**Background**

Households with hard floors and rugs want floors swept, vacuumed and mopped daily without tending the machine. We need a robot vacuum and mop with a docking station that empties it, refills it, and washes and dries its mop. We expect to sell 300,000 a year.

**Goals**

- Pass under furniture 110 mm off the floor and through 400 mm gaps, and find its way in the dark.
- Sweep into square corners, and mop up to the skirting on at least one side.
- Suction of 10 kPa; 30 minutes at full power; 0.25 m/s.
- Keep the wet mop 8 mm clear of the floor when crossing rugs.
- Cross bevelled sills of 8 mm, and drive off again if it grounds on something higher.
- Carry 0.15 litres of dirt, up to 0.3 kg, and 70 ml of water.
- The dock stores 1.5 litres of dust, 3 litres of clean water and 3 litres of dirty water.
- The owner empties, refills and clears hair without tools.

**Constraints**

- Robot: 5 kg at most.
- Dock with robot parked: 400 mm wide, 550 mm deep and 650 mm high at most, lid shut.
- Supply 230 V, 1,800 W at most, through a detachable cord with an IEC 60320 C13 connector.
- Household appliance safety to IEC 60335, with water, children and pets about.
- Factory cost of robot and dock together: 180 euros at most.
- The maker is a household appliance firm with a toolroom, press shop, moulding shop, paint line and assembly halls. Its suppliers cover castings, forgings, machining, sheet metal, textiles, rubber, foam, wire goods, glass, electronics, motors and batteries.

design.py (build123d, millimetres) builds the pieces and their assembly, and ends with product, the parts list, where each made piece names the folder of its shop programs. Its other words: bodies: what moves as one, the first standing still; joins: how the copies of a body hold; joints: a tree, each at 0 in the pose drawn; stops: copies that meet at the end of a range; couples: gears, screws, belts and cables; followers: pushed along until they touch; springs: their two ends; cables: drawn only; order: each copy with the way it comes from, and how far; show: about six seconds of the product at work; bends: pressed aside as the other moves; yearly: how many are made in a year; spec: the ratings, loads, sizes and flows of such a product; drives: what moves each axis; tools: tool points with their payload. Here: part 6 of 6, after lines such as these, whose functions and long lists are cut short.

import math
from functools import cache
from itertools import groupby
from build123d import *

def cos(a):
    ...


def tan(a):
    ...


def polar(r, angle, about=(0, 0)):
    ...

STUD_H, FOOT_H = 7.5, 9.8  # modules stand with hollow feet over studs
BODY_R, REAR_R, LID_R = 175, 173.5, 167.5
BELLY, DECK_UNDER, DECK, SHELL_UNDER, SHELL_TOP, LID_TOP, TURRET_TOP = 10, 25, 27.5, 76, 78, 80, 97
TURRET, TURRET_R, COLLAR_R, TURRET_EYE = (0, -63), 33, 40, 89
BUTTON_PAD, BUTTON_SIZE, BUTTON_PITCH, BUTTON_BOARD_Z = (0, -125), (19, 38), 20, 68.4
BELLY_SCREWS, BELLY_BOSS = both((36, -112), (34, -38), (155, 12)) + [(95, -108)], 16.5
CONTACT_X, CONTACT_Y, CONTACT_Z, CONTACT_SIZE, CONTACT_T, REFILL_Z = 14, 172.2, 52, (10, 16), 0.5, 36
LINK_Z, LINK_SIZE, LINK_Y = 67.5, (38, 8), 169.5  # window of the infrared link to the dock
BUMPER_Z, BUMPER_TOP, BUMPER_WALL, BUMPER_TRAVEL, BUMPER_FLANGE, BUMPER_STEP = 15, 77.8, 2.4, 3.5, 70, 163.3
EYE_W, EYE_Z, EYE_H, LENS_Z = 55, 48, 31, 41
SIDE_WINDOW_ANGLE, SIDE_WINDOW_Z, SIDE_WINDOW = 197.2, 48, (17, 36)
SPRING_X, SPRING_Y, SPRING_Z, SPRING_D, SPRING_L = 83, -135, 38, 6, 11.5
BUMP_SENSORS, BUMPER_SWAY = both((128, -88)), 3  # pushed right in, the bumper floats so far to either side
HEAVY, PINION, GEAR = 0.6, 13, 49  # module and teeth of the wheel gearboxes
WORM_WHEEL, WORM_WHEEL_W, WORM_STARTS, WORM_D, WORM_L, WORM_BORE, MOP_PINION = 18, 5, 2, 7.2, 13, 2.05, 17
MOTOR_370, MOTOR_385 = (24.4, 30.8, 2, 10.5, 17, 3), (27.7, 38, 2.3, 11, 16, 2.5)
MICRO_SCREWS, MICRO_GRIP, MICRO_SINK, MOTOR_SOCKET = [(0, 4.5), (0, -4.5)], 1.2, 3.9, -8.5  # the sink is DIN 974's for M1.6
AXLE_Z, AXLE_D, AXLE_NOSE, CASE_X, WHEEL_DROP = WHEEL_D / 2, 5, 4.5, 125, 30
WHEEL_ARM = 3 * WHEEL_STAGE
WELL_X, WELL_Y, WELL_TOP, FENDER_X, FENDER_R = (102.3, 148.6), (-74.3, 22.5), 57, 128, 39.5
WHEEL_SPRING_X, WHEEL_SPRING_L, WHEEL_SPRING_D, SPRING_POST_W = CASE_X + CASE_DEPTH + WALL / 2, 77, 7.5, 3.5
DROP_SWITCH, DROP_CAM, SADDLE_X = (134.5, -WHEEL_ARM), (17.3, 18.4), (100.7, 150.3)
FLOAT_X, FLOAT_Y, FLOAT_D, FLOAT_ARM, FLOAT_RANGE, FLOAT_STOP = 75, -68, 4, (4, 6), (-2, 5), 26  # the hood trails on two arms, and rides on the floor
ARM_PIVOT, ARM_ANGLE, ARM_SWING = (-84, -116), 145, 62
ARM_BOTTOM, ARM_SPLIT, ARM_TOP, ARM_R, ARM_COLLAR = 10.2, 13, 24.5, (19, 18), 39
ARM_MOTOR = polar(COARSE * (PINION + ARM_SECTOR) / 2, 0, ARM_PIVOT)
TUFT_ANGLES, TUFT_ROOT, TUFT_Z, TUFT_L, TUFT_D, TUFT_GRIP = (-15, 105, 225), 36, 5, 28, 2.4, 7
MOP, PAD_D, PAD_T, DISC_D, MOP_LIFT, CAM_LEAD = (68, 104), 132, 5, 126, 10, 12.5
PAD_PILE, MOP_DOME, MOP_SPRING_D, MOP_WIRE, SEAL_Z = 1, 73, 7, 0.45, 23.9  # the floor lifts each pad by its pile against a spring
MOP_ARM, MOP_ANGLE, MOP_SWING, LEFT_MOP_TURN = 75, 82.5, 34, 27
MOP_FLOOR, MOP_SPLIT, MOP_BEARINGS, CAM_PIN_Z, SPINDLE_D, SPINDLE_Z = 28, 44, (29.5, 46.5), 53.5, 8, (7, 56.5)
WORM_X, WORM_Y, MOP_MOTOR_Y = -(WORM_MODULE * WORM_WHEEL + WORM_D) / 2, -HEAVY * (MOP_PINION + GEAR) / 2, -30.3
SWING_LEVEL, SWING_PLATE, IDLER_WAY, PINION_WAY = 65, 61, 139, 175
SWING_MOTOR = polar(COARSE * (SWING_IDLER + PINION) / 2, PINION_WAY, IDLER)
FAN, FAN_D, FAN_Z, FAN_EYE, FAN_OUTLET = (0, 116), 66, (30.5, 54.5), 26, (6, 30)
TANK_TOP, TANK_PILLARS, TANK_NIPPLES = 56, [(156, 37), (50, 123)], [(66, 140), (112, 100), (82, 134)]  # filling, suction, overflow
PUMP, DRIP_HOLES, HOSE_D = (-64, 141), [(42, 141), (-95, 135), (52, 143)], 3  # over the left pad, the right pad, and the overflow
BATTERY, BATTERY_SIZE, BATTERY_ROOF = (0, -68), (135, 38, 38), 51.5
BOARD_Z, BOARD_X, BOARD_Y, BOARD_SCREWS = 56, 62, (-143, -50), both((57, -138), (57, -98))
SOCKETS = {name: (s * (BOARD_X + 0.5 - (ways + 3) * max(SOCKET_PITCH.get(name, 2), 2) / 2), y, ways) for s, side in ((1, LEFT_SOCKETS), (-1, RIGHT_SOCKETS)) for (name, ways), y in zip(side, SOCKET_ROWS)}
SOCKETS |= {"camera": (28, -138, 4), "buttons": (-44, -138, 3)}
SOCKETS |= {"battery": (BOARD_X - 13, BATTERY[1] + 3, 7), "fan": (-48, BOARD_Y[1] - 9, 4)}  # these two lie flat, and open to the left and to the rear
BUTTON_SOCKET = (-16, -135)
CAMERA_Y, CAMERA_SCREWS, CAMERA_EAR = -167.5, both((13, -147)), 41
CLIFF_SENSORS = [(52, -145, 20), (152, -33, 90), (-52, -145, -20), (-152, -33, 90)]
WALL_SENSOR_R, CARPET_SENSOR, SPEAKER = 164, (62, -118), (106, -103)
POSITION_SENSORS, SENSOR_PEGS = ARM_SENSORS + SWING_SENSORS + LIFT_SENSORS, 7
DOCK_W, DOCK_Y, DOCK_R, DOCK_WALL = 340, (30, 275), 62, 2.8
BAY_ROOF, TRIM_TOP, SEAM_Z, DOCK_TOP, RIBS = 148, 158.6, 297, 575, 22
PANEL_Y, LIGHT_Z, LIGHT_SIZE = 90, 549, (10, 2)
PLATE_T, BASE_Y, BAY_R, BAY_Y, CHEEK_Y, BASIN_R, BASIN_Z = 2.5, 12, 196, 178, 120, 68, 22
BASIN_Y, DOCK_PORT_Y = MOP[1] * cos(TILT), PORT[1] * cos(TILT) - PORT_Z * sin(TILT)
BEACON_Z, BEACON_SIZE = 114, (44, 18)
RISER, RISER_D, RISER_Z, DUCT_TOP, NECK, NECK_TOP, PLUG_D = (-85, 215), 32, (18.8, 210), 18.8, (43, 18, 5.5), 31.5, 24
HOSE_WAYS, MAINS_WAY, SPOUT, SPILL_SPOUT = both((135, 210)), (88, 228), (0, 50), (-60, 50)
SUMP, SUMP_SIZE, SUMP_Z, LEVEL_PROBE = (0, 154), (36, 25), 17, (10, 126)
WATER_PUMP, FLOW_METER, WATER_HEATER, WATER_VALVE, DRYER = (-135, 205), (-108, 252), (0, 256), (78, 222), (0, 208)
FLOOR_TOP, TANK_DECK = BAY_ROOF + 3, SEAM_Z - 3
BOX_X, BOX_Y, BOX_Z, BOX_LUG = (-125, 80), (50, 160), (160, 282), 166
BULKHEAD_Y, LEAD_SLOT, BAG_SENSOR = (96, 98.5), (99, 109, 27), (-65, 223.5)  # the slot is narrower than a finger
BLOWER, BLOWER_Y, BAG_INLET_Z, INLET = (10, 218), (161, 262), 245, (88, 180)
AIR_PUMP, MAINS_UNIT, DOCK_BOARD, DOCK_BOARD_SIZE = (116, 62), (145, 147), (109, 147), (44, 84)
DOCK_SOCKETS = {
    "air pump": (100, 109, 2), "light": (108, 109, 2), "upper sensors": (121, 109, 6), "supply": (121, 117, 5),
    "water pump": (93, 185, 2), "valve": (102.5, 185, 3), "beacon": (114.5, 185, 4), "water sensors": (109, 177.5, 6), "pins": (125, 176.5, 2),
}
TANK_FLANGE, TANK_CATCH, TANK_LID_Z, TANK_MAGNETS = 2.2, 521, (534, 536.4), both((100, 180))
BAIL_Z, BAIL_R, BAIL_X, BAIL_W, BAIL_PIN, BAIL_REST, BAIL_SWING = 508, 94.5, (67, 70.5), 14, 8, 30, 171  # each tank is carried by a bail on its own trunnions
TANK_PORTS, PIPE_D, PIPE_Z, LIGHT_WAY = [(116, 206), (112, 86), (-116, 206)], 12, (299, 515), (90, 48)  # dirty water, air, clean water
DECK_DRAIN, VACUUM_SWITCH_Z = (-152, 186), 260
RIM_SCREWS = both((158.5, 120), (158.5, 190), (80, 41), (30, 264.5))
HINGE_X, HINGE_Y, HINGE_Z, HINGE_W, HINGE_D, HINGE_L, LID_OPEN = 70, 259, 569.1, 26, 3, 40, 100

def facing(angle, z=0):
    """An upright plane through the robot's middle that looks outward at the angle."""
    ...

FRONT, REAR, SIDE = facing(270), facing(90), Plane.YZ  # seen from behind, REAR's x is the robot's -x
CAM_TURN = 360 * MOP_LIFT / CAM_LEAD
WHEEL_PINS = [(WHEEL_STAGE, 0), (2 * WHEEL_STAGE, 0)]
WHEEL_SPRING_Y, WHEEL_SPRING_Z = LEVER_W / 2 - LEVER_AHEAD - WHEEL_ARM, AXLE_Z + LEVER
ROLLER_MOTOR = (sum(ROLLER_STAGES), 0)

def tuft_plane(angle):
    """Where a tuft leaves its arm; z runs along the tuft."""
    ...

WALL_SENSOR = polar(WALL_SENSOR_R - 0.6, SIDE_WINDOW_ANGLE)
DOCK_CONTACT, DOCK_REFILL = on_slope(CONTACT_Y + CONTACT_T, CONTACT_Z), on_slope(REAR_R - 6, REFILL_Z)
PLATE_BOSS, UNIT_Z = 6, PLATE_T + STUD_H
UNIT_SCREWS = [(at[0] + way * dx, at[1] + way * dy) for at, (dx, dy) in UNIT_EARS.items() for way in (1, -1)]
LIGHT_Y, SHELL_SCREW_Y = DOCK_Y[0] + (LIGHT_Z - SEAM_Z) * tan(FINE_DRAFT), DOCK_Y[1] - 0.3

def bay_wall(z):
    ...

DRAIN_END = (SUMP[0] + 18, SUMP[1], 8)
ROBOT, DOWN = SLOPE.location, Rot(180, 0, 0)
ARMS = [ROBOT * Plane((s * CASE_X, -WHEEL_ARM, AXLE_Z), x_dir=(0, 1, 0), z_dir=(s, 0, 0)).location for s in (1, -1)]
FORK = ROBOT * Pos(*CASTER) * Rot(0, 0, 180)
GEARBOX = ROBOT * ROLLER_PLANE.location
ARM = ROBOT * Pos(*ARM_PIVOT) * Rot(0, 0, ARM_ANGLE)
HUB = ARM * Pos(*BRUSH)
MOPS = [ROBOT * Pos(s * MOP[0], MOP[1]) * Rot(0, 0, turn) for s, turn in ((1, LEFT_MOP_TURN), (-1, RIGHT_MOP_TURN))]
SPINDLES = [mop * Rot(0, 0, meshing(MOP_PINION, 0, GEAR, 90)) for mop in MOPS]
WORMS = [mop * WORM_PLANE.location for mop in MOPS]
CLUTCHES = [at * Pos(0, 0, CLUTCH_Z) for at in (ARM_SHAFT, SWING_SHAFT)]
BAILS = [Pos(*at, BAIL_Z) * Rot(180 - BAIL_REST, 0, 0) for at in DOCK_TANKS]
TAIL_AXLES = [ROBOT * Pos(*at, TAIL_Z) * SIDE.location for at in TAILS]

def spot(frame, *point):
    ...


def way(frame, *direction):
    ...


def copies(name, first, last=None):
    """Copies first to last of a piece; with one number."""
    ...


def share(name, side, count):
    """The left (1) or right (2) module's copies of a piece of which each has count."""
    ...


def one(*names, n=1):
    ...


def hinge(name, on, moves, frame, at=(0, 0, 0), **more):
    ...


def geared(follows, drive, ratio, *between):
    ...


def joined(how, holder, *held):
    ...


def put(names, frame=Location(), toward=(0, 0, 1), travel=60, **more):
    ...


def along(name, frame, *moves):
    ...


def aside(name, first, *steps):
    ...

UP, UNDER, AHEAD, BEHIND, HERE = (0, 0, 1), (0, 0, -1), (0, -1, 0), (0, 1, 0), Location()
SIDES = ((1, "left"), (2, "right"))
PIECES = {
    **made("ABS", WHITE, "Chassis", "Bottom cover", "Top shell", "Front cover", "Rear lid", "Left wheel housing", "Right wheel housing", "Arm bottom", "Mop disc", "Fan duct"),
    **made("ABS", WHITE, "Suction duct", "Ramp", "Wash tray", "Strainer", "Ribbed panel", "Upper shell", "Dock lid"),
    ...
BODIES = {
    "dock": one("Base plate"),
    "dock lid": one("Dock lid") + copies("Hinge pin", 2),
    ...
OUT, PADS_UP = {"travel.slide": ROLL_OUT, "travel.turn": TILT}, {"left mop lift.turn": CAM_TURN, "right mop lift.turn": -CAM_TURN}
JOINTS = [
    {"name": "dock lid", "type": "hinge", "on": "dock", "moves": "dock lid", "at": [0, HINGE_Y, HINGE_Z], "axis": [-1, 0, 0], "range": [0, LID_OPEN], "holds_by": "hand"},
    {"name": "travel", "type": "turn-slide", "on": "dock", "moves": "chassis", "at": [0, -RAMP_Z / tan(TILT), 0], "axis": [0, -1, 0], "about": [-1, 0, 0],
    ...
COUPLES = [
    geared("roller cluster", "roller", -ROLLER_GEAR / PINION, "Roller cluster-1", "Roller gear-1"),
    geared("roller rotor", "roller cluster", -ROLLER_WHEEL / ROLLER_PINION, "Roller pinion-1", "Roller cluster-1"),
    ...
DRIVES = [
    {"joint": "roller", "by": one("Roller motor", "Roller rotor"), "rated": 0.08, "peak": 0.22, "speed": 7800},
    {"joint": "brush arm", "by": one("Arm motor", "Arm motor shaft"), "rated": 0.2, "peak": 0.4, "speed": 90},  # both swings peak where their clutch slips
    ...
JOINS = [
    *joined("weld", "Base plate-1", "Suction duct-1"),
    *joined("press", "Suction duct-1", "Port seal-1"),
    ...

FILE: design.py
STOPS = [
    {"joint": "dock lid", "at": 0, "between": ["Dock lid-1", "Top rim-1"]},
    {"joint": "dock lid", "at": LID_OPEN, "between": ["Dock lid-1", "Top rim-1"]},
    *[{"joint": "bumper.slide", "at": end, "between": ["Bumper-1", "Chassis-1"]} for end in (0, BUMPER_TRAVEL)],
    *[{"joint": "roller deck", "at": end, "between": ["Roller hood-1", stop]} for end, stop in zip(FLOAT_RANGE, one("Bottom cover", "Chassis"))],
]
SPRINGS, FOLLOWERS, MODULES = [], [], []

for n, side in SIDES:  # what the left and the right have alike
    s, arm, mop, Side = 3 - 2 * n, ARMS[n - 1], MOPS[n - 1], side.title()
    mine = lambda *names: one(*names, n=n)
    cover, housing, cam = one(f"{Side} wheel cover", f"{Side} wheel housing", f"{Side} mop sleeve")
    first, second = share("Wheel cluster", n, 2)
    axle_inner, axle_outer, mop_inner, mop_outer = (share(f"{what} bearing {ring}", n, 2) for what in ("Axle", "Mop") for ring in ("inner", "outer"))
    carrier, tank = ("chassis", "Dirty tank-1") if s > 0 else ("mop arm", "Clean tank-1")
    across = arm * Rot(180 * (s < 0), 0, 0)  # its z is the robot's +x on both sides
    BODIES |= {
        f"{side} wheel arm": [*mine("Wheel case", "Wheel motor"), cover, *axle_outer, *share("Wheel cover screw", n, 3), *share("Wheel motor screw", n, 2), *share("Wheel gear pin", n, 2)],
        f"{side} wheel": mine("Wheel axle", "Axle gear", "Wheel hub", "Tyre") + axle_inner,
        f"{side} second cluster": [second],
        f"{side} first cluster": [first],
        f"{side} wheel rotor": mine("Wheel rotor", "Wheel pinion"),
        f"{side} mop sleeve": [cam, *mop_inner],
        f"{side} mop": mine("Mop spindle", "Cam pin", "Mop disc", "Disc magnet", "Mop pad"),
        f"{side} drop plunger": mine("Drop plunger"),
        f"{side} worm wheel": mine("Worm wheel"),
        f"{side} worm": mine("Mop rotor", "Worm"),
        f"{side} tail roller": mine("Tail roller"),
        f"{side} bail": mine("Tank handle"),
    }
    JOINTS += [
        hinge(f"{side} suspension", "chassis", f"{side} wheel arm", across * DOWN, range=[0, WHEEL_DROP], lifted=True, after=OUT),
        hinge(f"{side} wheel", f"{side} wheel arm", f"{side} wheel", across, (WHEEL_ARM, 0, 0)),
        hinge(f"{side} second cluster", f"{side} wheel arm", f"{side} second cluster", across, (*WHEEL_PINS[1], s * 10)),
        hinge(f"{side} first cluster", f"{side} wheel arm", f"{side} first cluster", across, (*WHEEL_PINS[0], s * 6)),
        hinge(f"{side} wheel rotor", f"{side} wheel arm", f"{side} wheel rotor", across),
        {"name": f"{side} drop switch", "type": "slide", "on": "chassis", "moves": f"{side} drop plunger", "at": spot(ROBOT, s * DROP_SWITCH[0], DROP_SWITCH[1], WELL_TOP), "axis": way(ROBOT, *UP), "range": [0, 1.2]},
        hinge(f"{side} mop", carrier, f"{side} mop sleeve", mop, (0, 0, MOP_SPLIT)),
        {**hinge(f"{side} mop lift", f"{side} mop sleeve", f"{side} mop", mop, (0, 0, CAM_PIN_Z), range={"slide": [0, MOP_LIFT], "turn": sorted((0, s * CAM_TURN))}, holds_by=mine("Brake ring", "Mop spindle")), "type": "turn-slide"},
        hinge(f"{side} worm wheel", carrier, f"{side} worm wheel", mop, (0, WORM_Y, MOP_SPLIT)),
        hinge(f"{side} worm", carrier, f"{side} worm", WORMS[n - 1], (0, 0, MOP_MOTOR_Y)),
        hinge(f"{side} tail roller", "chassis", f"{side} tail roller", TAIL_AXLES[n - 1]),
        hinge(f"{side} bail", "dock", f"{side} bail", BAILS[n - 1] * SIDE.location, range=[-BAIL_SWING, 0], after={"dock lid": LID_OPEN}, slack=True),
    ]
    COUPLES += [
        geared(f"{side} second cluster", f"{side} wheel", -GEAR / PINION, second, *mine("Axle gear")),
        geared(f"{side} first cluster", f"{side} second cluster", -GEAR / PINION, first, second),
        geared(f"{side} wheel rotor", f"{side} first cluster", -GEAR / PINION, *mine("Wheel pinion"), first),
        geared(f"{side} worm wheel", f"{side} mop", -GEAR / MOP_PINION, *mine("Worm wheel"), cam),
        geared(f"{side} worm", f"{side} worm wheel", WORM_WHEEL / WORM_STARTS, *mine("Worm", "Worm wheel")),
    ]
    DRIVES += [
        {"joint": f"{side} wheel", "by": mine("Wheel motor", "Wheel rotor"), "rated": 0.35, "peak": 0.6, "speed": 480},
        {"joint": f"{side} mop", "by": mine("Mop motor", "Mop rotor"), "rated": 0.16, "peak": 0.4, "speed": 1080},
    ]
    STOPS += [{"joint": f"{side} suspension", "at": 0, "between": [*mine("Wheel case"), housing]}, {"joint": f"{side} suspension", "at": WHEEL_DROP, "between": [cover, housing]}]
    STOPS += [{"joint": f"{side} mop lift.turn", "at": end, "between": [*mine("Cam pin"), cam]} for end in (0, s * CAM_TURN)]
    FOLLOWERS += [{"joint": f"{side} mop lift.slide", "between": [*mine("Cam pin"), cam], "toward": -1}, {"joint": f"{side} drop switch", "between": [*mine("Drop plunger"), cover], "toward": -1}]
    SPRINGS += [
        {"copy": f"Wheel spring-{n}", "from": [f"{side} wheel arm", spot(ROBOT, s * WHEEL_SPRING_X, WHEEL_SPRING_Y, WHEEL_SPRING_Z)], "to": ["chassis", spot(ROBOT, s * WHEEL_SPRING_X, WHEEL_SPRING_Y + WHEEL_SPRING_L, WHEEL_SPRING_Z)]},
        {"copy": f"Mop spring-{n}", "from": [carrier, spot(mop, 0, 0, MOP_DOME)], "to": [f"{side} mop", spot(mop, 0, 0, SPINDLE_Z[1])]},
        {"copy": f"Bumper spring-{n}", "from": ["chassis", spot(ROBOT, s * SPRING_X, SPRING_Y, SPRING_Z)], "to": ["bumper", spot(ROBOT, s * SPRING_X, SPRING_Y - SPRING_L, SPRING_Z)]},
    ]
    JOINS += [
        *joined("press", *mine("Wheel case"), *axle_outer, *share("Wheel gear pin", n, 2)),
        *joined("press", *mine("Wheel axle", "Axle gear", "Wheel hub"), *axle_inner),
        *joined("press", *mine("Wheel rotor", "Wheel pinion")),
        *joined("overmould", *mine("Wheel hub", "Tyre")),
        *joined("glue", housing, *mine("Drop switch")),
        *joined("press", *mine("Mop case", "Worm wheel pin", "Spindle seal"), mop_outer[0]),
        *joined("press", *mine("Mop lid"), mop_outer[1]),
        *joined("press", cam, *mop_inner),
        *joined("glue", *mine("Mop rotor", "Worm")),  # retaining compound
        *joined("press", *mine("Mop spindle", "Cam pin")),
        *joined("glue", *mine("Mop disc", "Disc magnet")),
        *joined("magnet", *mine("Mop spindle", "Disc magnet")),
        *joined("glue", *mine("Mop disc", "Mop pad")),
        *joined("magnet", *mine("Deck magnet", "Panel magnet")),
        *joined("press", *mine("Dock tank lid", "Tank gasket")),  # stretched over its skirt
        *joined("snap", tank, *mine("Dock tank lid")),
        *joined("press", tank, *mine("Tank magnet")),
        *joined("press", *mine("Tail fork", "Tail pin")),
        *joined("press", *mine("Brake ring", "Garter spring")),  # stretched into its groove
    ]
    MODULES += [
        aside(f"{side} wheel", *mine("Wheel hub"), put(mine("Tyre"), arm, UP, 20)),
        aside(f"{side} axle", *mine("Wheel axle"), put([axle_inner[0], axle_outer[0]], arm, UNDER, 24)),
        aside(f"{side} wheel arm", *mine("Wheel case"),  # the axle's free end stands on the anvil while the second bearing, the wheel and the gear go on
              put(f"@{side} axle", arm, UP, 38), put([axle_inner[1], axle_outer[1]], arm, UNDER, 14), put(f"@{side} wheel", arm, UNDER, 20),
              put(mine("Wheel motor", "Wheel rotor"), arm, UNDER, 40), put(share("Wheel motor screw", n, 2), arm, UP, 22), put(mine("Wheel pinion"), arm, UP, 18),
              put(share("Wheel gear pin", n, 2), arm, UP, 20), put(first, arm, UP, 18), put(second, arm, UP, 14), put(mine("Axle gear"), arm, UP, 8),
              put(cover, arm, UP, 10), put(share("Wheel cover screw", n, 3), arm, UP, 10)),
        aside(f"{side} mop motor", mine("Mop motor", "Mop rotor"), put(mine("Worm"), mop, BEHIND, 10), put(mine("Worm wheel"), mop, (1, 0, 0), 8)),  # they go into the case in mesh
        aside(f"{side} brake", *mine("Brake ring"), put(mine("Garter spring"), mop, UNDER, 4)),
        aside(f"{side} mop unit", *mine("Mop case"),
              put(mine("Spindle seal"), mop, UP, 22), put(f"@{side} brake", mop, UP, 22), put([mop_inner[0], mop_outer[0]], mop, UP, 18), put(mine("Worm wheel pin"), mop, UP, 18), put(cam, mop, UP, 18),
              put(f"@{side} mop motor", mop, UP, 22), put([mop_inner[1], mop_outer[1]], mop, UP, 22),
              put(mine("Mop spindle"), mop, UNDER, 36), put(mine("Cam pin"), SPINDLES[n - 1], (1, 0, 0), 12), put(mine("Mop spring"), mop, UP, 12),
              put(mine("Mop lid"), mop, UP, 32), put(share("Mop lid screw", n, 3), mop, UP, 32)),
        aside(f"{side} tank lid", *mine("Dock tank lid"), put(mine("Tank gasket"), HERE, UNDER, 30)),
        aside(f"{side} tail", *mine("Tail fork"), put(mine("Tail roller"), ROBOT, UNDER, 12), put(mine("Tail pin"), ROBOT, (1, 0, 0), 10)),
        aside(f"{side} mop disc", *mine("Mop disc"), put(mine("Disc magnet"), mop, UP, 10), put(mine("Mop pad"), mop, UNDER, 8)),
    ]


def clutch(n):
    inner, outer = share("Clutch collar", n, 2)
    return [put(name, CLUTCHES[n - 1], UP, 20) for name in (inner, f"Swing pinion-{n}", f"Clutch washer-{n}", *share("Clutch spring", n, 2), outer)]


MODULES += [
    aside("caster", "Caster fork-1", put("Caster stem-1", FORK, UNDER, 40), put("Caster wheel-1", FORK, UNDER, 20), put("Caster axle-1", FORK, (1, 0, 0), 34)),
    aside("roller gearbox", "Roller case-1", put(one("Cup bearing inner", "Cup bearing outer"), GEARBOX, UP, 16), put("Roller gear-1", GEARBOX, UP, 18), put("Roller gear pin-1", GEARBOX, UP, 14),
          put(one("Roller motor", "Roller rotor"), GEARBOX, UNDER, 16), put(copies("Roller motor screw", 2), GEARBOX, UP, 16), put("Roller pinion-1", GEARBOX, UP, 8), put("Roller cluster-1", GEARBOX, UP, 12),
          put("Roller cover-1", GEARBOX, UP, 6), put(copies("Roller cover screw", 4), GEARBOX, UP, 10)),
    aside("roller", "Roller core-1", put("Roller sleeve-1", GEARBOX, UP, 160), put("Drive plug-1", GEARBOX, UP, 12), put("Idle plug-1", GEARBOX, UNDER, 12),
          put(one("Idle bearing inner", "Idle bearing outer"), GEARBOX, UNDER, 8)),
    aside("roller module", "Roller hood-1", put("@roller", ROBOT, UNDER, 36), put("@roller gearbox", GEARBOX, UP, 60), put(copies("Roller case screw", 2), GEARBOX, UP, 20)),
    aside("roller guard", "Roller guard-1", put("Scraper-1", ROBOT, UNDER, 6)),
    aside("brush arm", "Arm top-1", put(one("Brush motor", "Brush rotor"), ARM, UP, 30), put(copies("Brush motor screw", 2), ARM, UNDER, 16), put("Brush pinion-1", ARM, UNDER, 12), put(copies("Brush gear pin", 2), ARM, UNDER, 16),
          put("Brush cluster-1", ARM, UNDER, 14), put("Brush cluster-2", ARM, UNDER, 12), put("Brush gear-1", ARM, UNDER, 16), put("Brush bush-1", ARM, UNDER, 10), put("Arm bottom-1", ARM, UNDER, 14),
          put(copies("Arm screw", 3), ARM, UNDER, 10)),
    aside("side brush", "Brush hub-1", put("Hair seal-1", HUB, UP, 4), *[put(f"Bristle tuft-{k + 1}", HUB * tuft_plane(a).location, UP, 10) for k, a in enumerate(TUFT_ANGLES)]),
    aside("swing drive", "Swing plate-1", put(one("Swing motor", "Swing motor shaft"), ROBOT, UNDER, 14), put(copies("Swing motor screw", 2), ROBOT, UP, 14), *clutch(2),
          put("Swing idler-1", ROBOT, UP, 10), put("Idler washer-1", ROBOT, UP, 6), put("Idler screw-1", ROBOT, UP, 10)),
    aside("water tank", "Water tank-1", put("Water tank lid-1", ROBOT, UP, 6)),
    aside("fan duct", "Fan duct-1", put("Filter gasket-1", ROBOT, AHEAD, 6), put("Fan gasket-1", ROBOT, UNDER, 28)),
    aside("bumper", "Bumper-1", put("Front window-1", ROBOT, BEHIND, 12), put("Side window-1", ROBOT * facing(SIDE_WINDOW_ANGLE).location, UNDER, 10)),
    aside("top shell", "Top shell-1", put("Turret cap-1", ROBOT, UP, 10), put("Turret face-1", ROBOT, UP, 4), put(copies("Cap screw", 3), ROBOT, UNDER, 12),
          put(one("Scanner base", "Scanner head"), ROBOT, UNDER, 40), put(copies("Scanner screw", 4), ROBOT, UNDER, 16), put("Button board-1", ROBOT, UNDER, 10),
          put(copies("Button board screw", 2), ROBOT, UNDER, 10), put(copies("Shell magnet", 6), ROBOT, UP, 10), along("Link window-1", ROBOT, (0, -10, 0), (0, 0, -70)),
          along("Link module-1", ROBOT, (0, -10, 0), (0, 0, -70)), put(copies("Charging contact", 2), ROBOT, BEHIND, 12), put("Refill valve-1", ROBOT, BEHIND, 18)),
    aside("bin lid", "Bin lid-1", put("Bin gasket-1", ROBOT, UNDER, 26)),
    aside("bin", "Dust bin-1", put("Bin flap-1", ROBOT, UNDER, 8), put("Inlet flap-1", ROBOT, UP, 16), put("@bin lid", ROBOT, UP, 24), put("Filter-1", ROBOT, BEHIND, 14)),
    aside("rear lid", "Rear lid-1", put(copies("Lid magnet", 4), ROBOT, UNDER, 6)),

    aside("front cover", "Front cover-1", put(copies("Lid magnet", 5, 6), ROBOT, UNDER, 6)),
    aside("robot", "Chassis-1",
          put(copies("Cliff sensor", 4) + one("Carpet sensor", "Battery pad", "Throat boot"), ROBOT, UNDER, 45),
          put(copies("Bump sensor", 2) + copies("Position sensor", 6) + one("Wall sensor", "Speaker", "Port gasket", "Throat gasket", "Fan mount", "Dosing pump") + copies("Mop pivot", 2), ROBOT),
          put("@caster", ROBOT, UNDER, 40), put("Caster clip-1", FORK, (-1, 0, 0), 8),
          put("@left tail", ROBOT, UNDER, 10), put("@right tail", ROBOT, UNDER, 10), put(copies("Tail screw", 2), ROBOT),
          put(["@left wheel arm"], ROBOT, UP, 80), put(["@right wheel arm"], ROBOT, UP, 80), put(one("Left wheel housing", "Right wheel housing"), ROBOT), put(copies("Housing screw", 6), ROBOT),
          put(copies("Wheel spring", 2) + copies("Drop switch", 2) + copies("Drop plunger", 2), ROBOT, UP, 25),
          put("@roller module", ROBOT, UNDER, 60),
          put(one("Arm motor", "Arm motor shaft"), ROBOT), put(copies("Arm motor screw", 2), ROBOT, UNDER, 20), *clutch(1), put("@brush arm", ROBOT, UNDER, 55),
          put("Post washer-1", ROBOT), put("Post screw-1", ROBOT),
          put("@left mop unit", ROBOT, UP, 75), put(copies("Mop unit screw", 2), ROBOT, UNDER, 30), put("@right mop unit", ROBOT, UP, 75), put("Swing sector-1", ROBOT, UP, 20), put("Sector screw-1", ROBOT, UP, 20),
          put("@swing drive", ROBOT, UP, 45), put(copies("Swing plate screw", 3), ROBOT, UP, 25),
          put(one("Fan housing", "Fan impeller"), ROBOT), put("@fan duct", ROBOT), put(copies("Fan duct screw", 2), ROBOT), put("@water tank", ROBOT), put(copies("Tank screw", 2), ROBOT, UP, 30),
          put(one("Camera", "Camera lens"), ROBOT), put(copies("Camera screw", 2), ROBOT), put("Main board-1", ROBOT, UP, 25), put(copies("Board screw", 4), ROBOT, UP, 30),
          put("@bumper", ROBOT, UP, 70), along("Bumper spring-1", ROBOT, (0, 0, 10), (0, 14, 0), (0, 0, 35)), along("Bumper spring-2", ROBOT, (0, 0, 22), (0, 14, 0), (0, 0, 23)),
          put("@top shell", ROBOT, UP, 65), put(copies("Top screw", 8), ROBOT, UP, 35), put("Button pad-1", ROBOT, UP, 30), put("@front cover", ROBOT, UP, 25),
          put("@bin", ROBOT, UP, 70), put("@rear lid", ROBOT, UP, 25),
          put("Battery-1", ROBOT, UNDER), put("Bottom cover-1", ROBOT, UNDER, 30), put(copies("Bottom screw", len(BELLY_SCREWS)), ROBOT, UNDER, 30), put("@roller guard", ROBOT, UNDER, 25),
          put("@side brush", ROBOT, UNDER, 12), put("@left mop disc", ROBOT, UNDER, 16), put("@right mop disc", ROBOT, UNDER, 16)),
    aside("base", "Dock base-1", put(copies("Charging pin", 2), HERE, AHEAD, 70), put(one("Drain elbow", "Level probe", "Dryer manifold"), HERE, UNDER, 40)),
    aside("beacon", "Beacon window-1", put("Beacon-1", HERE, BEHIND, 6)),
    aside("bag unit", "Bag box-1", put("Bulkhead-1", HERE, BEHIND, 80), put("Vacuum switch-1", HERE, AHEAD, 20), put("Bag sensor-1", HERE, BEHIND, 15),
          put("Blower mount-1", HERE, BEHIND, 15), put("Blower-1", HERE, BEHIND, 15), put("Blower mount-2", HERE, BEHIND, 15), put("Bag elbow-1", HERE, BEHIND, 15),
          put("Dust bag-1", HERE, AHEAD, 115)),
    aside("bag door", "Bag door-1", put("Door gasket-1", HERE, BEHIND, 20)),
    aside("tank deck", "Tank deck-1", put(copies("Tank seal", 3), HERE, UP, 50), put(copies("Deck magnet", 2), HERE, AHEAD, 14), put(copies("Tank sensor", 2), HERE, UNDER, 20)),
    aside("dirty tank", "Dirty tank-1", put("Tank magnet-1", HERE, UNDER, 6), put(copies("Standpipe", 2), HERE, UP, 245), put("Float valve-1", HERE, UP, 45),
          put("@left tank lid", HERE, UP, 26), put("Tank handle-1", HERE, UP, 45)),
    aside("clean tank", "Clean tank-1", put("Tank magnet-2", HERE, UNDER, 6), put("Tank valve-1", HERE, UP, 245), put("@right tank lid", HERE, UP, 26), put("Tank handle-2", HERE, UP, 45)),
    aside("lid", "Top rim-1", put("Dock lid-1", HERE, UP, 12), put("Hinge pin-1", HERE, (1, 0, 0), 120), put("Hinge pin-2", HERE, (-1, 0, 0), 120)),
    aside("upper shell", "Upper shell-1", put("Status light-1", HERE, BEHIND, 10), put("@lid", HERE, UP, 16), put(copies("Rim screw", len(RIM_SCREWS)), HERE, UNDER, 280)),
    aside("panel", "Ribbed panel-1", put(copies("Panel magnet", 2), HERE, BEHIND, 60)),
]

ORDER = [
    *MODULES, {"put": ["Base plate-1"]},
    put("Suction duct-1", travel=20), put("Duct plug-1", HERE, UNDER, 8), put("Riser-1", travel=30),
    put(one("Water pump", "Flow meter", "Water heater", "Water valve", "Dryer"), travel=40), put(copies("Unit screw", len(UNIT_SCREWS)), travel=80),
    put("@base", travel=215), put(copies("Plate screw", 6), HERE, UNDER, 16), put("Port seal-1", travel=20), put("Ramp-1", travel=30),
    along("Strainer-1", HERE, (0, 0, 35), (0, -390, 0)), along("Wash tray-1", HERE, (0, 0, 25), (0, -390, 0)), put(one("Wash spout", "Spill spout", "Refill nozzle"), HERE, AHEAD, 70), put("@beacon", HERE, AHEAD, 70),
    put("Dock frame-1", travel=70), put(copies("Frame screw", 4), travel=160), put("Trim band-1", HERE, AHEAD, 70), put("Mains inlet-1", HERE, BEHIND, 30),
    put(one("Mains unit", "Dock board", "Pump sleeve"), travel=150), put("Air pump-1", travel=150),
    put(copies("Mains unit screw", 2) + copies("Dock board screw", 2), travel=150), put("Splash cover-1", travel=150), put(copies("Splash cover screw", 2), travel=150),
    put("@bag unit", travel=150), put(copies("Box screw", 2), travel=150), put("@bag door", HERE, AHEAD, 35), put("@tank deck", travel=25), put(copies("Deck screw", 4), travel=25),
    put("@dirty tank", travel=45), put("@clean tank", travel=45), put("@upper shell", travel=275), put(copies("Shell screw", 2), HERE, BEHIND, 14), put("@panel", HERE, AHEAD, 70),
    along("@robot", HERE, (0, -10, 0), (0, -20, 18), (0, -360, 0)),
]


def cable(frame, body, d, finishes, *corners, last=None, pitch=2):
    """Straight runs between corners, which are rounded. Two finishes give two leads side by side, together d wide.

    They start pitch apart, on their pins; last is the moving body that carries the far end.
    """
    corners, r = [Vector(*corner) for corner in corners], 3.6 * d
    runs = [(b - a).normalized() for a, b in zip(corners, corners[1:])]
    stations = [(corners[0], runs[0])]
    for at, come, go in zip(corners[1:], runs, runs[1:]):
        half = come.get_angle(go) / 2
        stations += [(at - come * r * tan(half), come), (at + (go - come).normalized() * (r / cos(half) - r), (come + go).normalized()), (at + go * r * tan(half), go)]
    stations = [*(stations[:-2] if last else stations), (corners[-1], runs[-1])]
    leads, across = [{"d": d / len(finishes), "finish": finish, "through": []} for finish in finishes], Vector(1, 0, 0) if abs(runs[0].X) < 0.9 else Vector(0, 1, 0)
    for n, (at, run) in enumerate(stations, 1):
        across = (across - run * across.dot(run)).normalized()
        gathered = min((at - corners[0]).length / 25, 1)
        for k, lead in enumerate(leads):
            place = at + across * (gathered * lead["d"] + (1 - gathered) * pitch) * (k - (len(leads) - 1) / 2)
            lead["through"].append([last if last and n == len(stations) else body, spot(frame, *place), way(frame, *run)])
    return leads


def in_robot(*run, **more):
    return cable(ROBOT, "chassis", *run, **more)


def in_dock(*run, **more):
    return cable(HERE, "dock", *run, **more)


def plug(name, shift=0):
    x, y, _ = SOCKETS[name] if name in SOCKETS else DOCK_SOCKETS[name]
    return x + shift, y, (BOARD_Z if name in SOCKETS else FLOOR_TOP + STUD_H) + 1.6


def flat_plug(name, x, y):
    return SOCKETS[name][0] + x, SOCKETS[name][1] + y, BOARD_Z + 3.8


def sensor_top(k):
    return *POSITION_SENSORS[k][:2], DECK + 8


def tail(frame, size=MOTOR_370):
    """A motor's socket, in the robot's frame."""
    return spot(ROBOT.inverse() * frame, MOTOR_SOCKET, 0, -size[1] - 2.4)


def behind_bay(x, z, depth=9):
    return x, bay_wall(z) + depth, z


def on_unit(at, x, y, z):
    return at[0] + x, at[1] + y, UNIT_Z + z


def on_mains(x, y, z):
    return MAINS_UNIT[0] + x, MAINS_UNIT[1] + y, FLOOR_TOP + STUD_H + z


def seal_foot(k):
    return *TANK_PORTS[k], SEAM_Z - 17


def pump_port(angle):
    return *polar(6, angle, PUMP), DECK + 27


SHEATH, RED, HOSE = ["black rubber"], ["#c0281e plastic"], ["clear"]
POWER, SIGNAL = RED + SHEATH, ["#c9ccce plastic", "#2456b8 plastic"]

# Robot rails: the battery gives 14.4 V, 15 A behind a 15 A fuse and a 15 A power switch that the key or the dock wakes and the controller holds;
#   two step-down converters 5 V, 2 A each, one for the processor module alone; a regulator 3.3 V, 0.3 A.
#   14.4 V: eight 3.6 A bridges for the wheels (0.65 A peak each), roller (2.75 A), mops (1.2 A each), side brush (0.6 A), brush arm and
#           mop swing (0.4 A each), each on the socket of its name, with a shunt that the controller reads; the fan (4.2 A) has its own
#           driver, takes a speed signal and gives one back.
#   5 V:    processor module with Wi-Fi; scanner and camera (a serial line each to it), speaker (amplifier), dosing pump (low-side switch).
#   3.3 V:  controller and gyro; two-channel wheel encoders and drop switches (wheel sockets); in and out sensors of both swings and
#           the pad-up sensors (each on its motor's socket); cliff, bump, wall and carpet sensors (sensor sockets); the two buttons;
#           the infrared link to the dock (link socket).
#   Charging: the rear contacts bring 20 V through a diode to a charger of 1.25 A and 16.8 V, which the pack's thermistor stops.
#   The power button, a bump, a cliff, a dropped wheel or a jam makes the controller switch the bridges off. No axis has a brake.
# Dock rails: 230 V, 10 A from the fused inlet to the mains unit, which switches blower (2.8 A), water heater (4.4 A) and dryer
#   (0.5 A) and gives 20 V, 3 A. The controller locks the blower out while the water heater is on.
#   20 V:   charging pins (high-side switch and shunt; dead until the robot's 4k7 load is on them), both pumps and both valves (low-side switches).
#   5 V:    beacon with its infrared receiver, status light.
#   3.3 V:  controller; flow meter, heater's thermistor and level probe (water sensors' socket); both tank sensors, vacuum switch and
#           bag sensor (upper sensors' socket).
CABLES = [
    *[lead for k in range(-3, 4) for lead in in_robot(2, RED if k > 0 else SHEATH, flat_plug("battery", 0, 3 * k), *[(x, BATTERY[1] + 2.5 * k, z) for x, z in ((66, 58), (79, 34), (BATTERY_SIZE[0] / 2, 33))])],  # battery: three leads for minus, one for the thermistor, three for plus
    *in_robot(2.6, POWER, plug("left wheel", -5), (48, -116, 71), (80, -76, 56), (84, -64, 37), tail(ARMS[0]), last="left wheel arm"),  # left wheel motor and encoder
    *in_robot(2.6, POWER, plug("right wheel", 5), (-50, -109, 83), (-86, -65, 36), tail(ARMS[1]), last="right wheel arm"),  # right wheel motor and encoder
    *in_robot(2.4, POWER, plug("roller"), (56, -81, 75), (11, -17, 51), tail(GEARBOX * Pos(*ROLLER_MOTOR), MOTOR_385), last="roller deck", pitch=2.5),  # roller motor
    *in_robot(2.2, POWER, plug("brush"), (-58, -117, 68), (-87, -100, 64), (-95, -115, 78), (-78, -121, 66), tail(ARM * Pos(0, 0, ARM_TOP) * DOWN), last="brush arm"),  # side brush motor
    *in_robot(2.2, POWER, plug("arm", 4), (-49, -124, 64), (-71, -119, 72), (-60, -140, 47), (ARM_MOTOR[0], ARM_MOTOR[1] - 6, DECK + 20)),  # brush arm motor
    *in_robot(2.2, POWER, plug("left mop", -3), (52, -90, 66), (66, -25, 68), (81, 35, 44), tail(WORMS[0] * Pos(0, 0, MOP_MOTOR_Y))),  # left mop motor
    *in_robot(2.2, POWER, plug("right mop", 3), (-52, -90, 68), (-70, -4, 63), (-84, 26, 44), tail(WORMS[1] * Pos(0, 0, MOP_MOTOR_Y)), last="mop arm"),  # right mop motor
    *in_robot(2.2, POWER, plug("swing", 4), (-50, -104, 68), (-130, -15, 73), (-136, 22, 59), (-138, 50, 42), (SWING_MOTOR[0], SWING_MOTOR[1] - 6, SWING_PLATE - 20)),  # mop swing motor
    *in_robot(2.8, POWER, flat_plug("fan", -3, 0), (-72, 62, 62), (-16, 122, 72), (20, 158, 70), (22, FAN[1] + 43, FAN_Z[1] - 2), pitch=3),  # fan
    *in_robot(2.2, SIGNAL, plug("scanner", -2), (-58, -76, 64), (-90, -36, 71), (-78, -8, 72), (-54, -27, 70), (-38, -62, 66), (TURRET[0] - 31, TURRET[1], 66)),  # scanner, with a loop that lets the shell be lifted
    *in_robot(2.2, SIGNAL, plug("camera", -2), (26, -138, 63), (18, -155, 76), (18, CAMERA_Y + 11, EYE_Z + 14.5)),  # camera
    *in_robot(1.8, SIGNAL, plug("buttons", 1), (-43, -137, 65), (-36, -107, 68), (-1, -91, 63), (-8, -106, 72), (-41, -132, 71), (BUTTON_SOCKET[0] - 2, BUTTON_SOCKET[1], BUTTON_BOARD_Z + 2.5)),  # button board, with a loop that lets the shell be lifted
    *in_robot(2.2, SIGNAL, plug("link"), (56, -110, 72), (63, 70, 65), (16, 133, 64), (-8, 158, 67), (-8, LINK_Y - 7, LINK_Z), pitch=3),  # link module
    *in_robot(1.6, RED, plug("contacts", -2.5), (54, -104, 65), (75, 43, 74), (14, 163, 60), (CONTACT_X, CONTACT_Y - 5, CONTACT_Z + CONTACT_SIZE[1] / 2 - CONTACT_T)),  # charging contact, plus
    *in_robot(1.6, SHEATH, plug("contacts", 2.5), (59, -104, 66), (76, 31, 67), (58, 87, 61), (-14, 163, 60), (-CONTACT_X, CONTACT_Y - 5, CONTACT_Z + CONTACT_SIZE[1] / 2 - CONTACT_T)),  # charging contact, minus
    *in_robot(2.2, POWER, plug("pump", -0.75), (-58, -82, 68), (-64, -30, 60), (-54, 70, 53), (-59, 134, 61), (*polar(8, 300, PUMP), DECK + 24), pitch=1.5),  # dosing pump
    *in_robot(2.2, POWER, plug("speaker"), (60, -123, 77), (88, -103, 32), (SPEAKER[0] - 13, SPEAKER[1], DECK + 4.5), pitch=1.5),  # speaker
    *in_robot(1.6, SIGNAL, plug("left sensors", -3), (48, -131, 67), (48, -145, 59), (*CLIFF_SENSORS[0][:2], DECK_UNDER)),  # left front cliff sensor
    *in_robot(1.6, SIGNAL, plug("right sensors", 3), (-49, -132, 72), (-50, -146, 56), (*CLIFF_SENSORS[2][:2], DECK_UNDER)),  # right front cliff sensor
    *in_robot(1.6, SIGNAL, plug("left sensors", -1), (53, -130, 67), (149, -38, 71), (*CLIFF_SENSORS[1][:2], DECK_UNDER)),  # left cliff sensor
    *in_robot(1.6, SIGNAL, plug("right sensors", 1), (-53, -129, 72), (-149, -38, 71), (*CLIFF_SENSORS[3][:2], DECK_UNDER)),  # right cliff sensor
    *in_robot(1.6, SIGNAL, plug("left sensors", 1), (56, -130, 68), (116, -87, 37), (BUMP_SENSORS[0][0] - 7.5, BUMP_SENSORS[0][1] + 1, DECK + 9)),  # left bump sensor
    *in_robot(1.6, SIGNAL, plug("right sensors", -3), (-59, -130, 69), (-90, -104, 56), (-116, -88, 37), (BUMP_SENSORS[1][0] + 7.5, BUMP_SENSORS[1][1], DECK + 9)),  # right bump sensor
    *in_robot(1.6, SIGNAL, plug("left sensors", 3), (58, -130, 63), (67, -121, 70), (*CARPET_SENSOR, DECK_UNDER)),  # carpet sensor
    *in_robot(1.6, SIGNAL, plug("right sensors", -1), (-56, -129, 72), (-142, -54, 72), (-156, -49, 66.5), (*WALL_SENSOR, DECK + 35)),  # wall sensor
    *in_robot(2.2, SIGNAL, plug("left wheel", 3), (56, -117, 67), (135, -67, 60), (DROP_SWITCH[0], DROP_SWITCH[1] - 6.5, WELL_TOP + 3), pitch=4),  # left drop switch
    *in_robot(2.2, SIGNAL, plug("right wheel", -3), (-56, -110, 67), (-135, -67, 60), (-DROP_SWITCH[0], DROP_SWITCH[1] - 6.5, WELL_TOP + 3), pitch=4),  # right drop switch
    *in_robot(1.6, SIGNAL, plug("arm", 0), (-53, -122, 73), (-81, -93, 56), sensor_top(0)),  # brush arm in
    *in_robot(1.6, SIGNAL, plug("arm", -4), (-58, -124, 65), (-103, -122, 55), sensor_top(1)),  # brush arm out
    *in_robot(1.6, SIGNAL, plug("swing", 0), (-55, -103, 72), (-64, 28, 45), (-46, 97, 41), sensor_top(2)),  # right mop in
    *in_robot(1.6, SIGNAL, plug("swing", -4), (-59, -103, 74), (-97, 23, 62), (-133, 93, 43), sensor_top(3)),  # right mop out
    *in_robot(1.6, SIGNAL, plug("left mop", 3), (58, -89, 69), (71, -29, 68), (72, 31, 56), (42, 90, 43), sensor_top(4)),  # left pad up
    *in_robot(1.6, SIGNAL, plug("right mop", -3), (-58, -89, 71), (-62, 46, 74), (-56, 107, 63), (-84, 138, 43), sensor_top(5)),  # right pad up
    *in_robot(HOSE_D, HOSE, (0, REAR_R - 12.6, REFILL_Z + 2), (1, 159, 54), (65, 139, 71), (*TANK_NIPPLES[0], TANK_TOP + 1)),  # filling valve to tank
    *in_robot(HOSE_D, HOSE, (*TANK_NIPPLES[1], TANK_TOP + 1), (111, 101, 68), (4, 139, 67), (-57, 141, 64), pump_port(0)),  # tank to pump
    *in_robot(HOSE_D, HOSE, pump_port(240), (-77, 135, 131), (*DRIP_HOLES[1], DECK_UNDER)),  # pump to right pad
    *in_robot(HOSE_D, HOSE, pump_port(120), (-66, 146, 66), (39, 143, 54), (*DRIP_HOLES[0], DECK_UNDER)),  # pump to left pad
    *in_robot(HOSE_D, HOSE, (*TANK_NIPPLES[2], TANK_TOP + 1), (80, 134, 72), (53, 139, 61), (*DRIP_HOLES[2], DECK_UNDER)),  # overflow and vent of the tank
    *in_dock(5, SHEATH, (INLET[0], DOCK_Y[1] - 24.9, INLET[1]), (91, 215, 183), (111, 174, 200), on_mains(-12, 26, 44)),  # inlet to mains unit, three cores
    *in_dock(4.5, SHEATH, on_mains(-12, 26, 36), (124, 174, 194), (68, 215, 152), (61, 220, 174), (65, 225, 216), (BLOWER[0] + 39.2, BLOWER_Y[0] + 64, BLOWER[1])),  # blower, with earth
    *in_dock(4.5, SHEATH, on_mains(-12, 18, 44), (112, 166, 200), (90, 227, 159), (65, 255, 24), on_unit(WATER_HEATER, 52, 0, 13)),  # water heater, with earth
    *in_dock(3.5, SHEATH, on_mains(-12, 18, 36), (124, 166, 194), (101, 192, 171), (87, 222, 163), (80, 229, 140), (38, 231, 45), on_unit(DRYER, 30, 23, 34)),  # dryer
    *in_dock(3, SHEATH, plug("supply"), (121, 118, 168), (125, 132, 185), on_mains(-12, -14, 27)),  # 20 V and the three switching signals
    *in_dock(1.8, RED, plug("pins", -1.25), (125, 177, 174), (143, 200, 152), (15, 201, 93), behind_bay(CONTACT_X, DOCK_CONTACT[1], 11.5)),  # charging pin, plus
    *in_dock(1.8, SHEATH, plug("pins", 1.25), (127, 178, 180), (136, 204, 148), (-14, 197, 94), behind_bay(-CONTACT_X, DOCK_CONTACT[1], 11.5)),  # charging pin, minus
    *in_dock(2.2, SIGNAL, plug("beacon", -1), (114, 186, 172), (130, 191, 166), (126, 207, 144), (1, 193, 114), behind_bay(0, BEACON_Z, 6.95)),  # beacon
    *in_dock(2.2, POWER, plug("valve", -1), (102, 185, 168), (131, 184, 174), (139, 202, 153), (108, 217, 35), on_unit(WATER_VALVE, 22, -5, 24)),  # wash valve
    *in_dock(2.2, POWER, plug("valve", 1), (105, 185, 172), (127, 181, 179), (144, 189, 167), (142, 201, 152), (108, 227, 35), on_unit(WATER_VALVE, 22, 5, 24)),  # filling valve
    *in_dock(2.2, POWER, plug("water pump"), (93, 185, 167), (119, 184, 181), (155, 183, 176), (135, 188, 158), (129, 196, 155), (131, 208, 146), (111, 200, 134), (-89, 197, 33), (-113, 204, 30), on_unit(WATER_PUMP, 14, 0, 20)),  # water pump
    *in_dock(1.6, SIGNAL, plug("water sensors", -4), (105, 177, 165), (125, 179, 178), (142, 193, 164), (130, 213, 148), (-48, 231, 55), (-108, 233, 23), on_unit(FLOW_METER, 0, -12, 12)),  # flow meter
    *in_dock(1.6, SIGNAL, plug("water sensors", 0), (111, 178, 176), (123, 183, 171), (127, 200, 157), (122, 210, 142), (7, 256, 44), on_unit(WATER_HEATER, 7, 0, 31)),  # heater's thermistor
    *in_dock(1.6, SIGNAL, plug("water sensors", 4), (113, 178, 166), (135, 187, 169), (133, 199, 150), (86, 174, 17), (46, 129, 15), (LEVEL_PROBE[0] + 6, LEVEL_PROBE[1], BASIN_Z - 5.5)),  # level probe
    *in_dock(1.6, SIGNAL, plug("upper sensors", -4.5), (117, 110, 169), (131, 179, 174), (150, 199, 158), (110, 197, 210), (*TANK_MAGNETS[0], TANK_DECK - 3)),  # dirty tank's sensor
    *in_dock(1.6, SIGNAL, plug("upper sensors", -1.5), (118, 110, 174), (130, 180, 179), (138, 183, 169), (139, 196, 158), (91, 196, 263), (-99, 180, 284), (*TANK_MAGNETS[1], TANK_DECK - 3)),  # clean tank's sensor
    *in_dock(1.6, SIGNAL, plug("upper sensors", 1.5), (122, 109, 167), (105, 102, 172), (102, 94, 178), (TANK_PORTS[1][0] - 8, TANK_PORTS[1][1], VACUUM_SWITCH_Z - 7)),  # vacuum switch
    *in_dock(1.6, SIGNAL, plug("upper sensors", 4.5), (126, 110, 168), (130, 177, 167), (140, 194, 158), (124, 202, 223), (35, 166, 268), (-65, 175, 224), (BAG_SENSOR[0], BOX_Y[1] + 8, BAG_SENSOR[1])),  # bag sensor
    *in_dock(2.2, POWER, plug("air pump"), (100, 108, 168), (108, 76, 181), (*polar(14, 120, AIR_PUMP), FLOOR_TOP + 30)),  # air pump
    *in_dock(2.2, SIGNAL, plug("light"), (108, 109, 166), (93, 63, 182), (*LIGHT_WAY, 300), (*LIGHT_WAY, 500), (0, 50, 345), (0, 52, LIGHT_Z), (0, LIGHT_Y + 6.2, LIGHT_Z), pitch=1.5),  # status light, with a loop that lets the shell be lifted
    *in_dock(8, HOSE, DRAIN_END, (26, 155, 8), (63, 181, 16), (128, 208, 139), seal_foot(0)),  # drain to dirty tank
    *in_dock(6, HOSE, seal_foot(2), (-130, 202, 152), on_unit(WATER_PUMP, 0, -8, 79)),  # clean tank to pump
    *in_dock(5, HOSE, on_unit(WATER_PUMP, 0, 8, 79), (-134, 216, 114), (-119, 246, 98), on_unit(FLOW_METER, -6, 0, 27)),  # pump to flow meter
    *in_dock(5, HOSE, on_unit(FLOW_METER, 6, 0, 27), (-101, 253, 50), (-43, 256, 65), on_unit(WATER_HEATER, -40, 0, 32)),  # flow meter to heater
    *in_dock(5, HOSE, on_unit(WATER_HEATER, 40, 0, 32), (43, 253, 74), (77, 223, 64), on_unit(WATER_VALVE, 0, 0, 41)),  # heater to valve
    *in_dock(4, HOSE, on_unit(WATER_VALVE, -15, 0, 41), (61, 222, 68), (1, 197, 50), behind_bay(*SPOUT)),  # valve to wash spout
    *in_dock(4, HOSE, on_unit(WATER_VALVE, 15, 0, 41), (92, 221, 63), (1, 198, 77), behind_bay(0, DOCK_REFILL[1])),  # valve to filling nozzle
    *in_dock(6, HOSE, (*DECK_DRAIN, TANK_DECK - 10), (-137, 208, 136), (-82, 193, 92), (-63, 207, 57), behind_bay(*SPILL_SPOUT)),  # spills on the tank deck to the basin
    *in_dock(4, HOSE, seal_foot(1), (*TANK_PORTS[1], VACUUM_SWITCH_Z + 12)),  # dirty tank to vacuum switch
    *in_dock(4, HOSE, (*TANK_PORTS[1], VACUUM_SWITCH_Z - 12), (112, 85, 240), (116, 63, 227), (*AIR_PUMP, FLOOR_TOP + 68)),  # vacuum switch to air pump
]

TURN = 360
product = {
    "name": "Robot vacuum and mop with washing dock",
    "yearly": 300000,
    "pieces": PIECES,
    "bodies": BODIES,
    "joins": JOINS,
    "joints": JOINTS,
    "stops": STOPS,
    "couples": COUPLES,
    "followers": FOLLOWERS,
    "springs": SPRINGS,
    "bends": [["Throat boot-1", "Roller hood-1"]],
    "drives": DRIVES,
    "tools": [{"on": "Dust bin-1", "at": spot(ROBOT, 0, 45, 50), "payload_kg": 0.3}],
    "cables": CABLES,
    "order": ORDER,
    "show": [
        {"move": {**PADS_UP, "scanner": TURN}, "seconds": 0.8},
        {"move": {**OUT, "left wheel": 684, "right wheel": 684, "caster swivel": 180, "caster wheel": -5 * TURN, "scanner": 3 * TURN}, "seconds": 2},
        {"move": {"left mop lift.turn": 0, "right mop lift.turn": 0, "scanner": 4 * TURN}, "seconds": 0.6},
        {"move": {"brush arm": ARM_SWING, "mop swing": MOP_SWING, "side brush": 3 * TURN, "roller": 4 * TURN, "left mop": 2 * TURN, "right mop": -2 * TURN, "scanner": 7 * TURN, "fan": 5 * TURN, "dock lid": LID_OPEN},
         "seconds": 2.6, "steady": True},
    ],
    # The mass is an estimate: 4.2 kg of robot and 7 kg of dry dock.
    "spec": {
        "size": [350, 480, 575], "grams": 11200, "volts": 230, "watts": 1800, "hot": {"Water heater-1": 105, "Dryer-1": 50},
        "flows": [{"of": "air", "bar": 0.2, "in": [0, DOCK_PORT_Y, 26], "out": [RISER[0], BOX_Y[1] - 8, BAG_INLET_Z], "bore": 12}],
    },
}
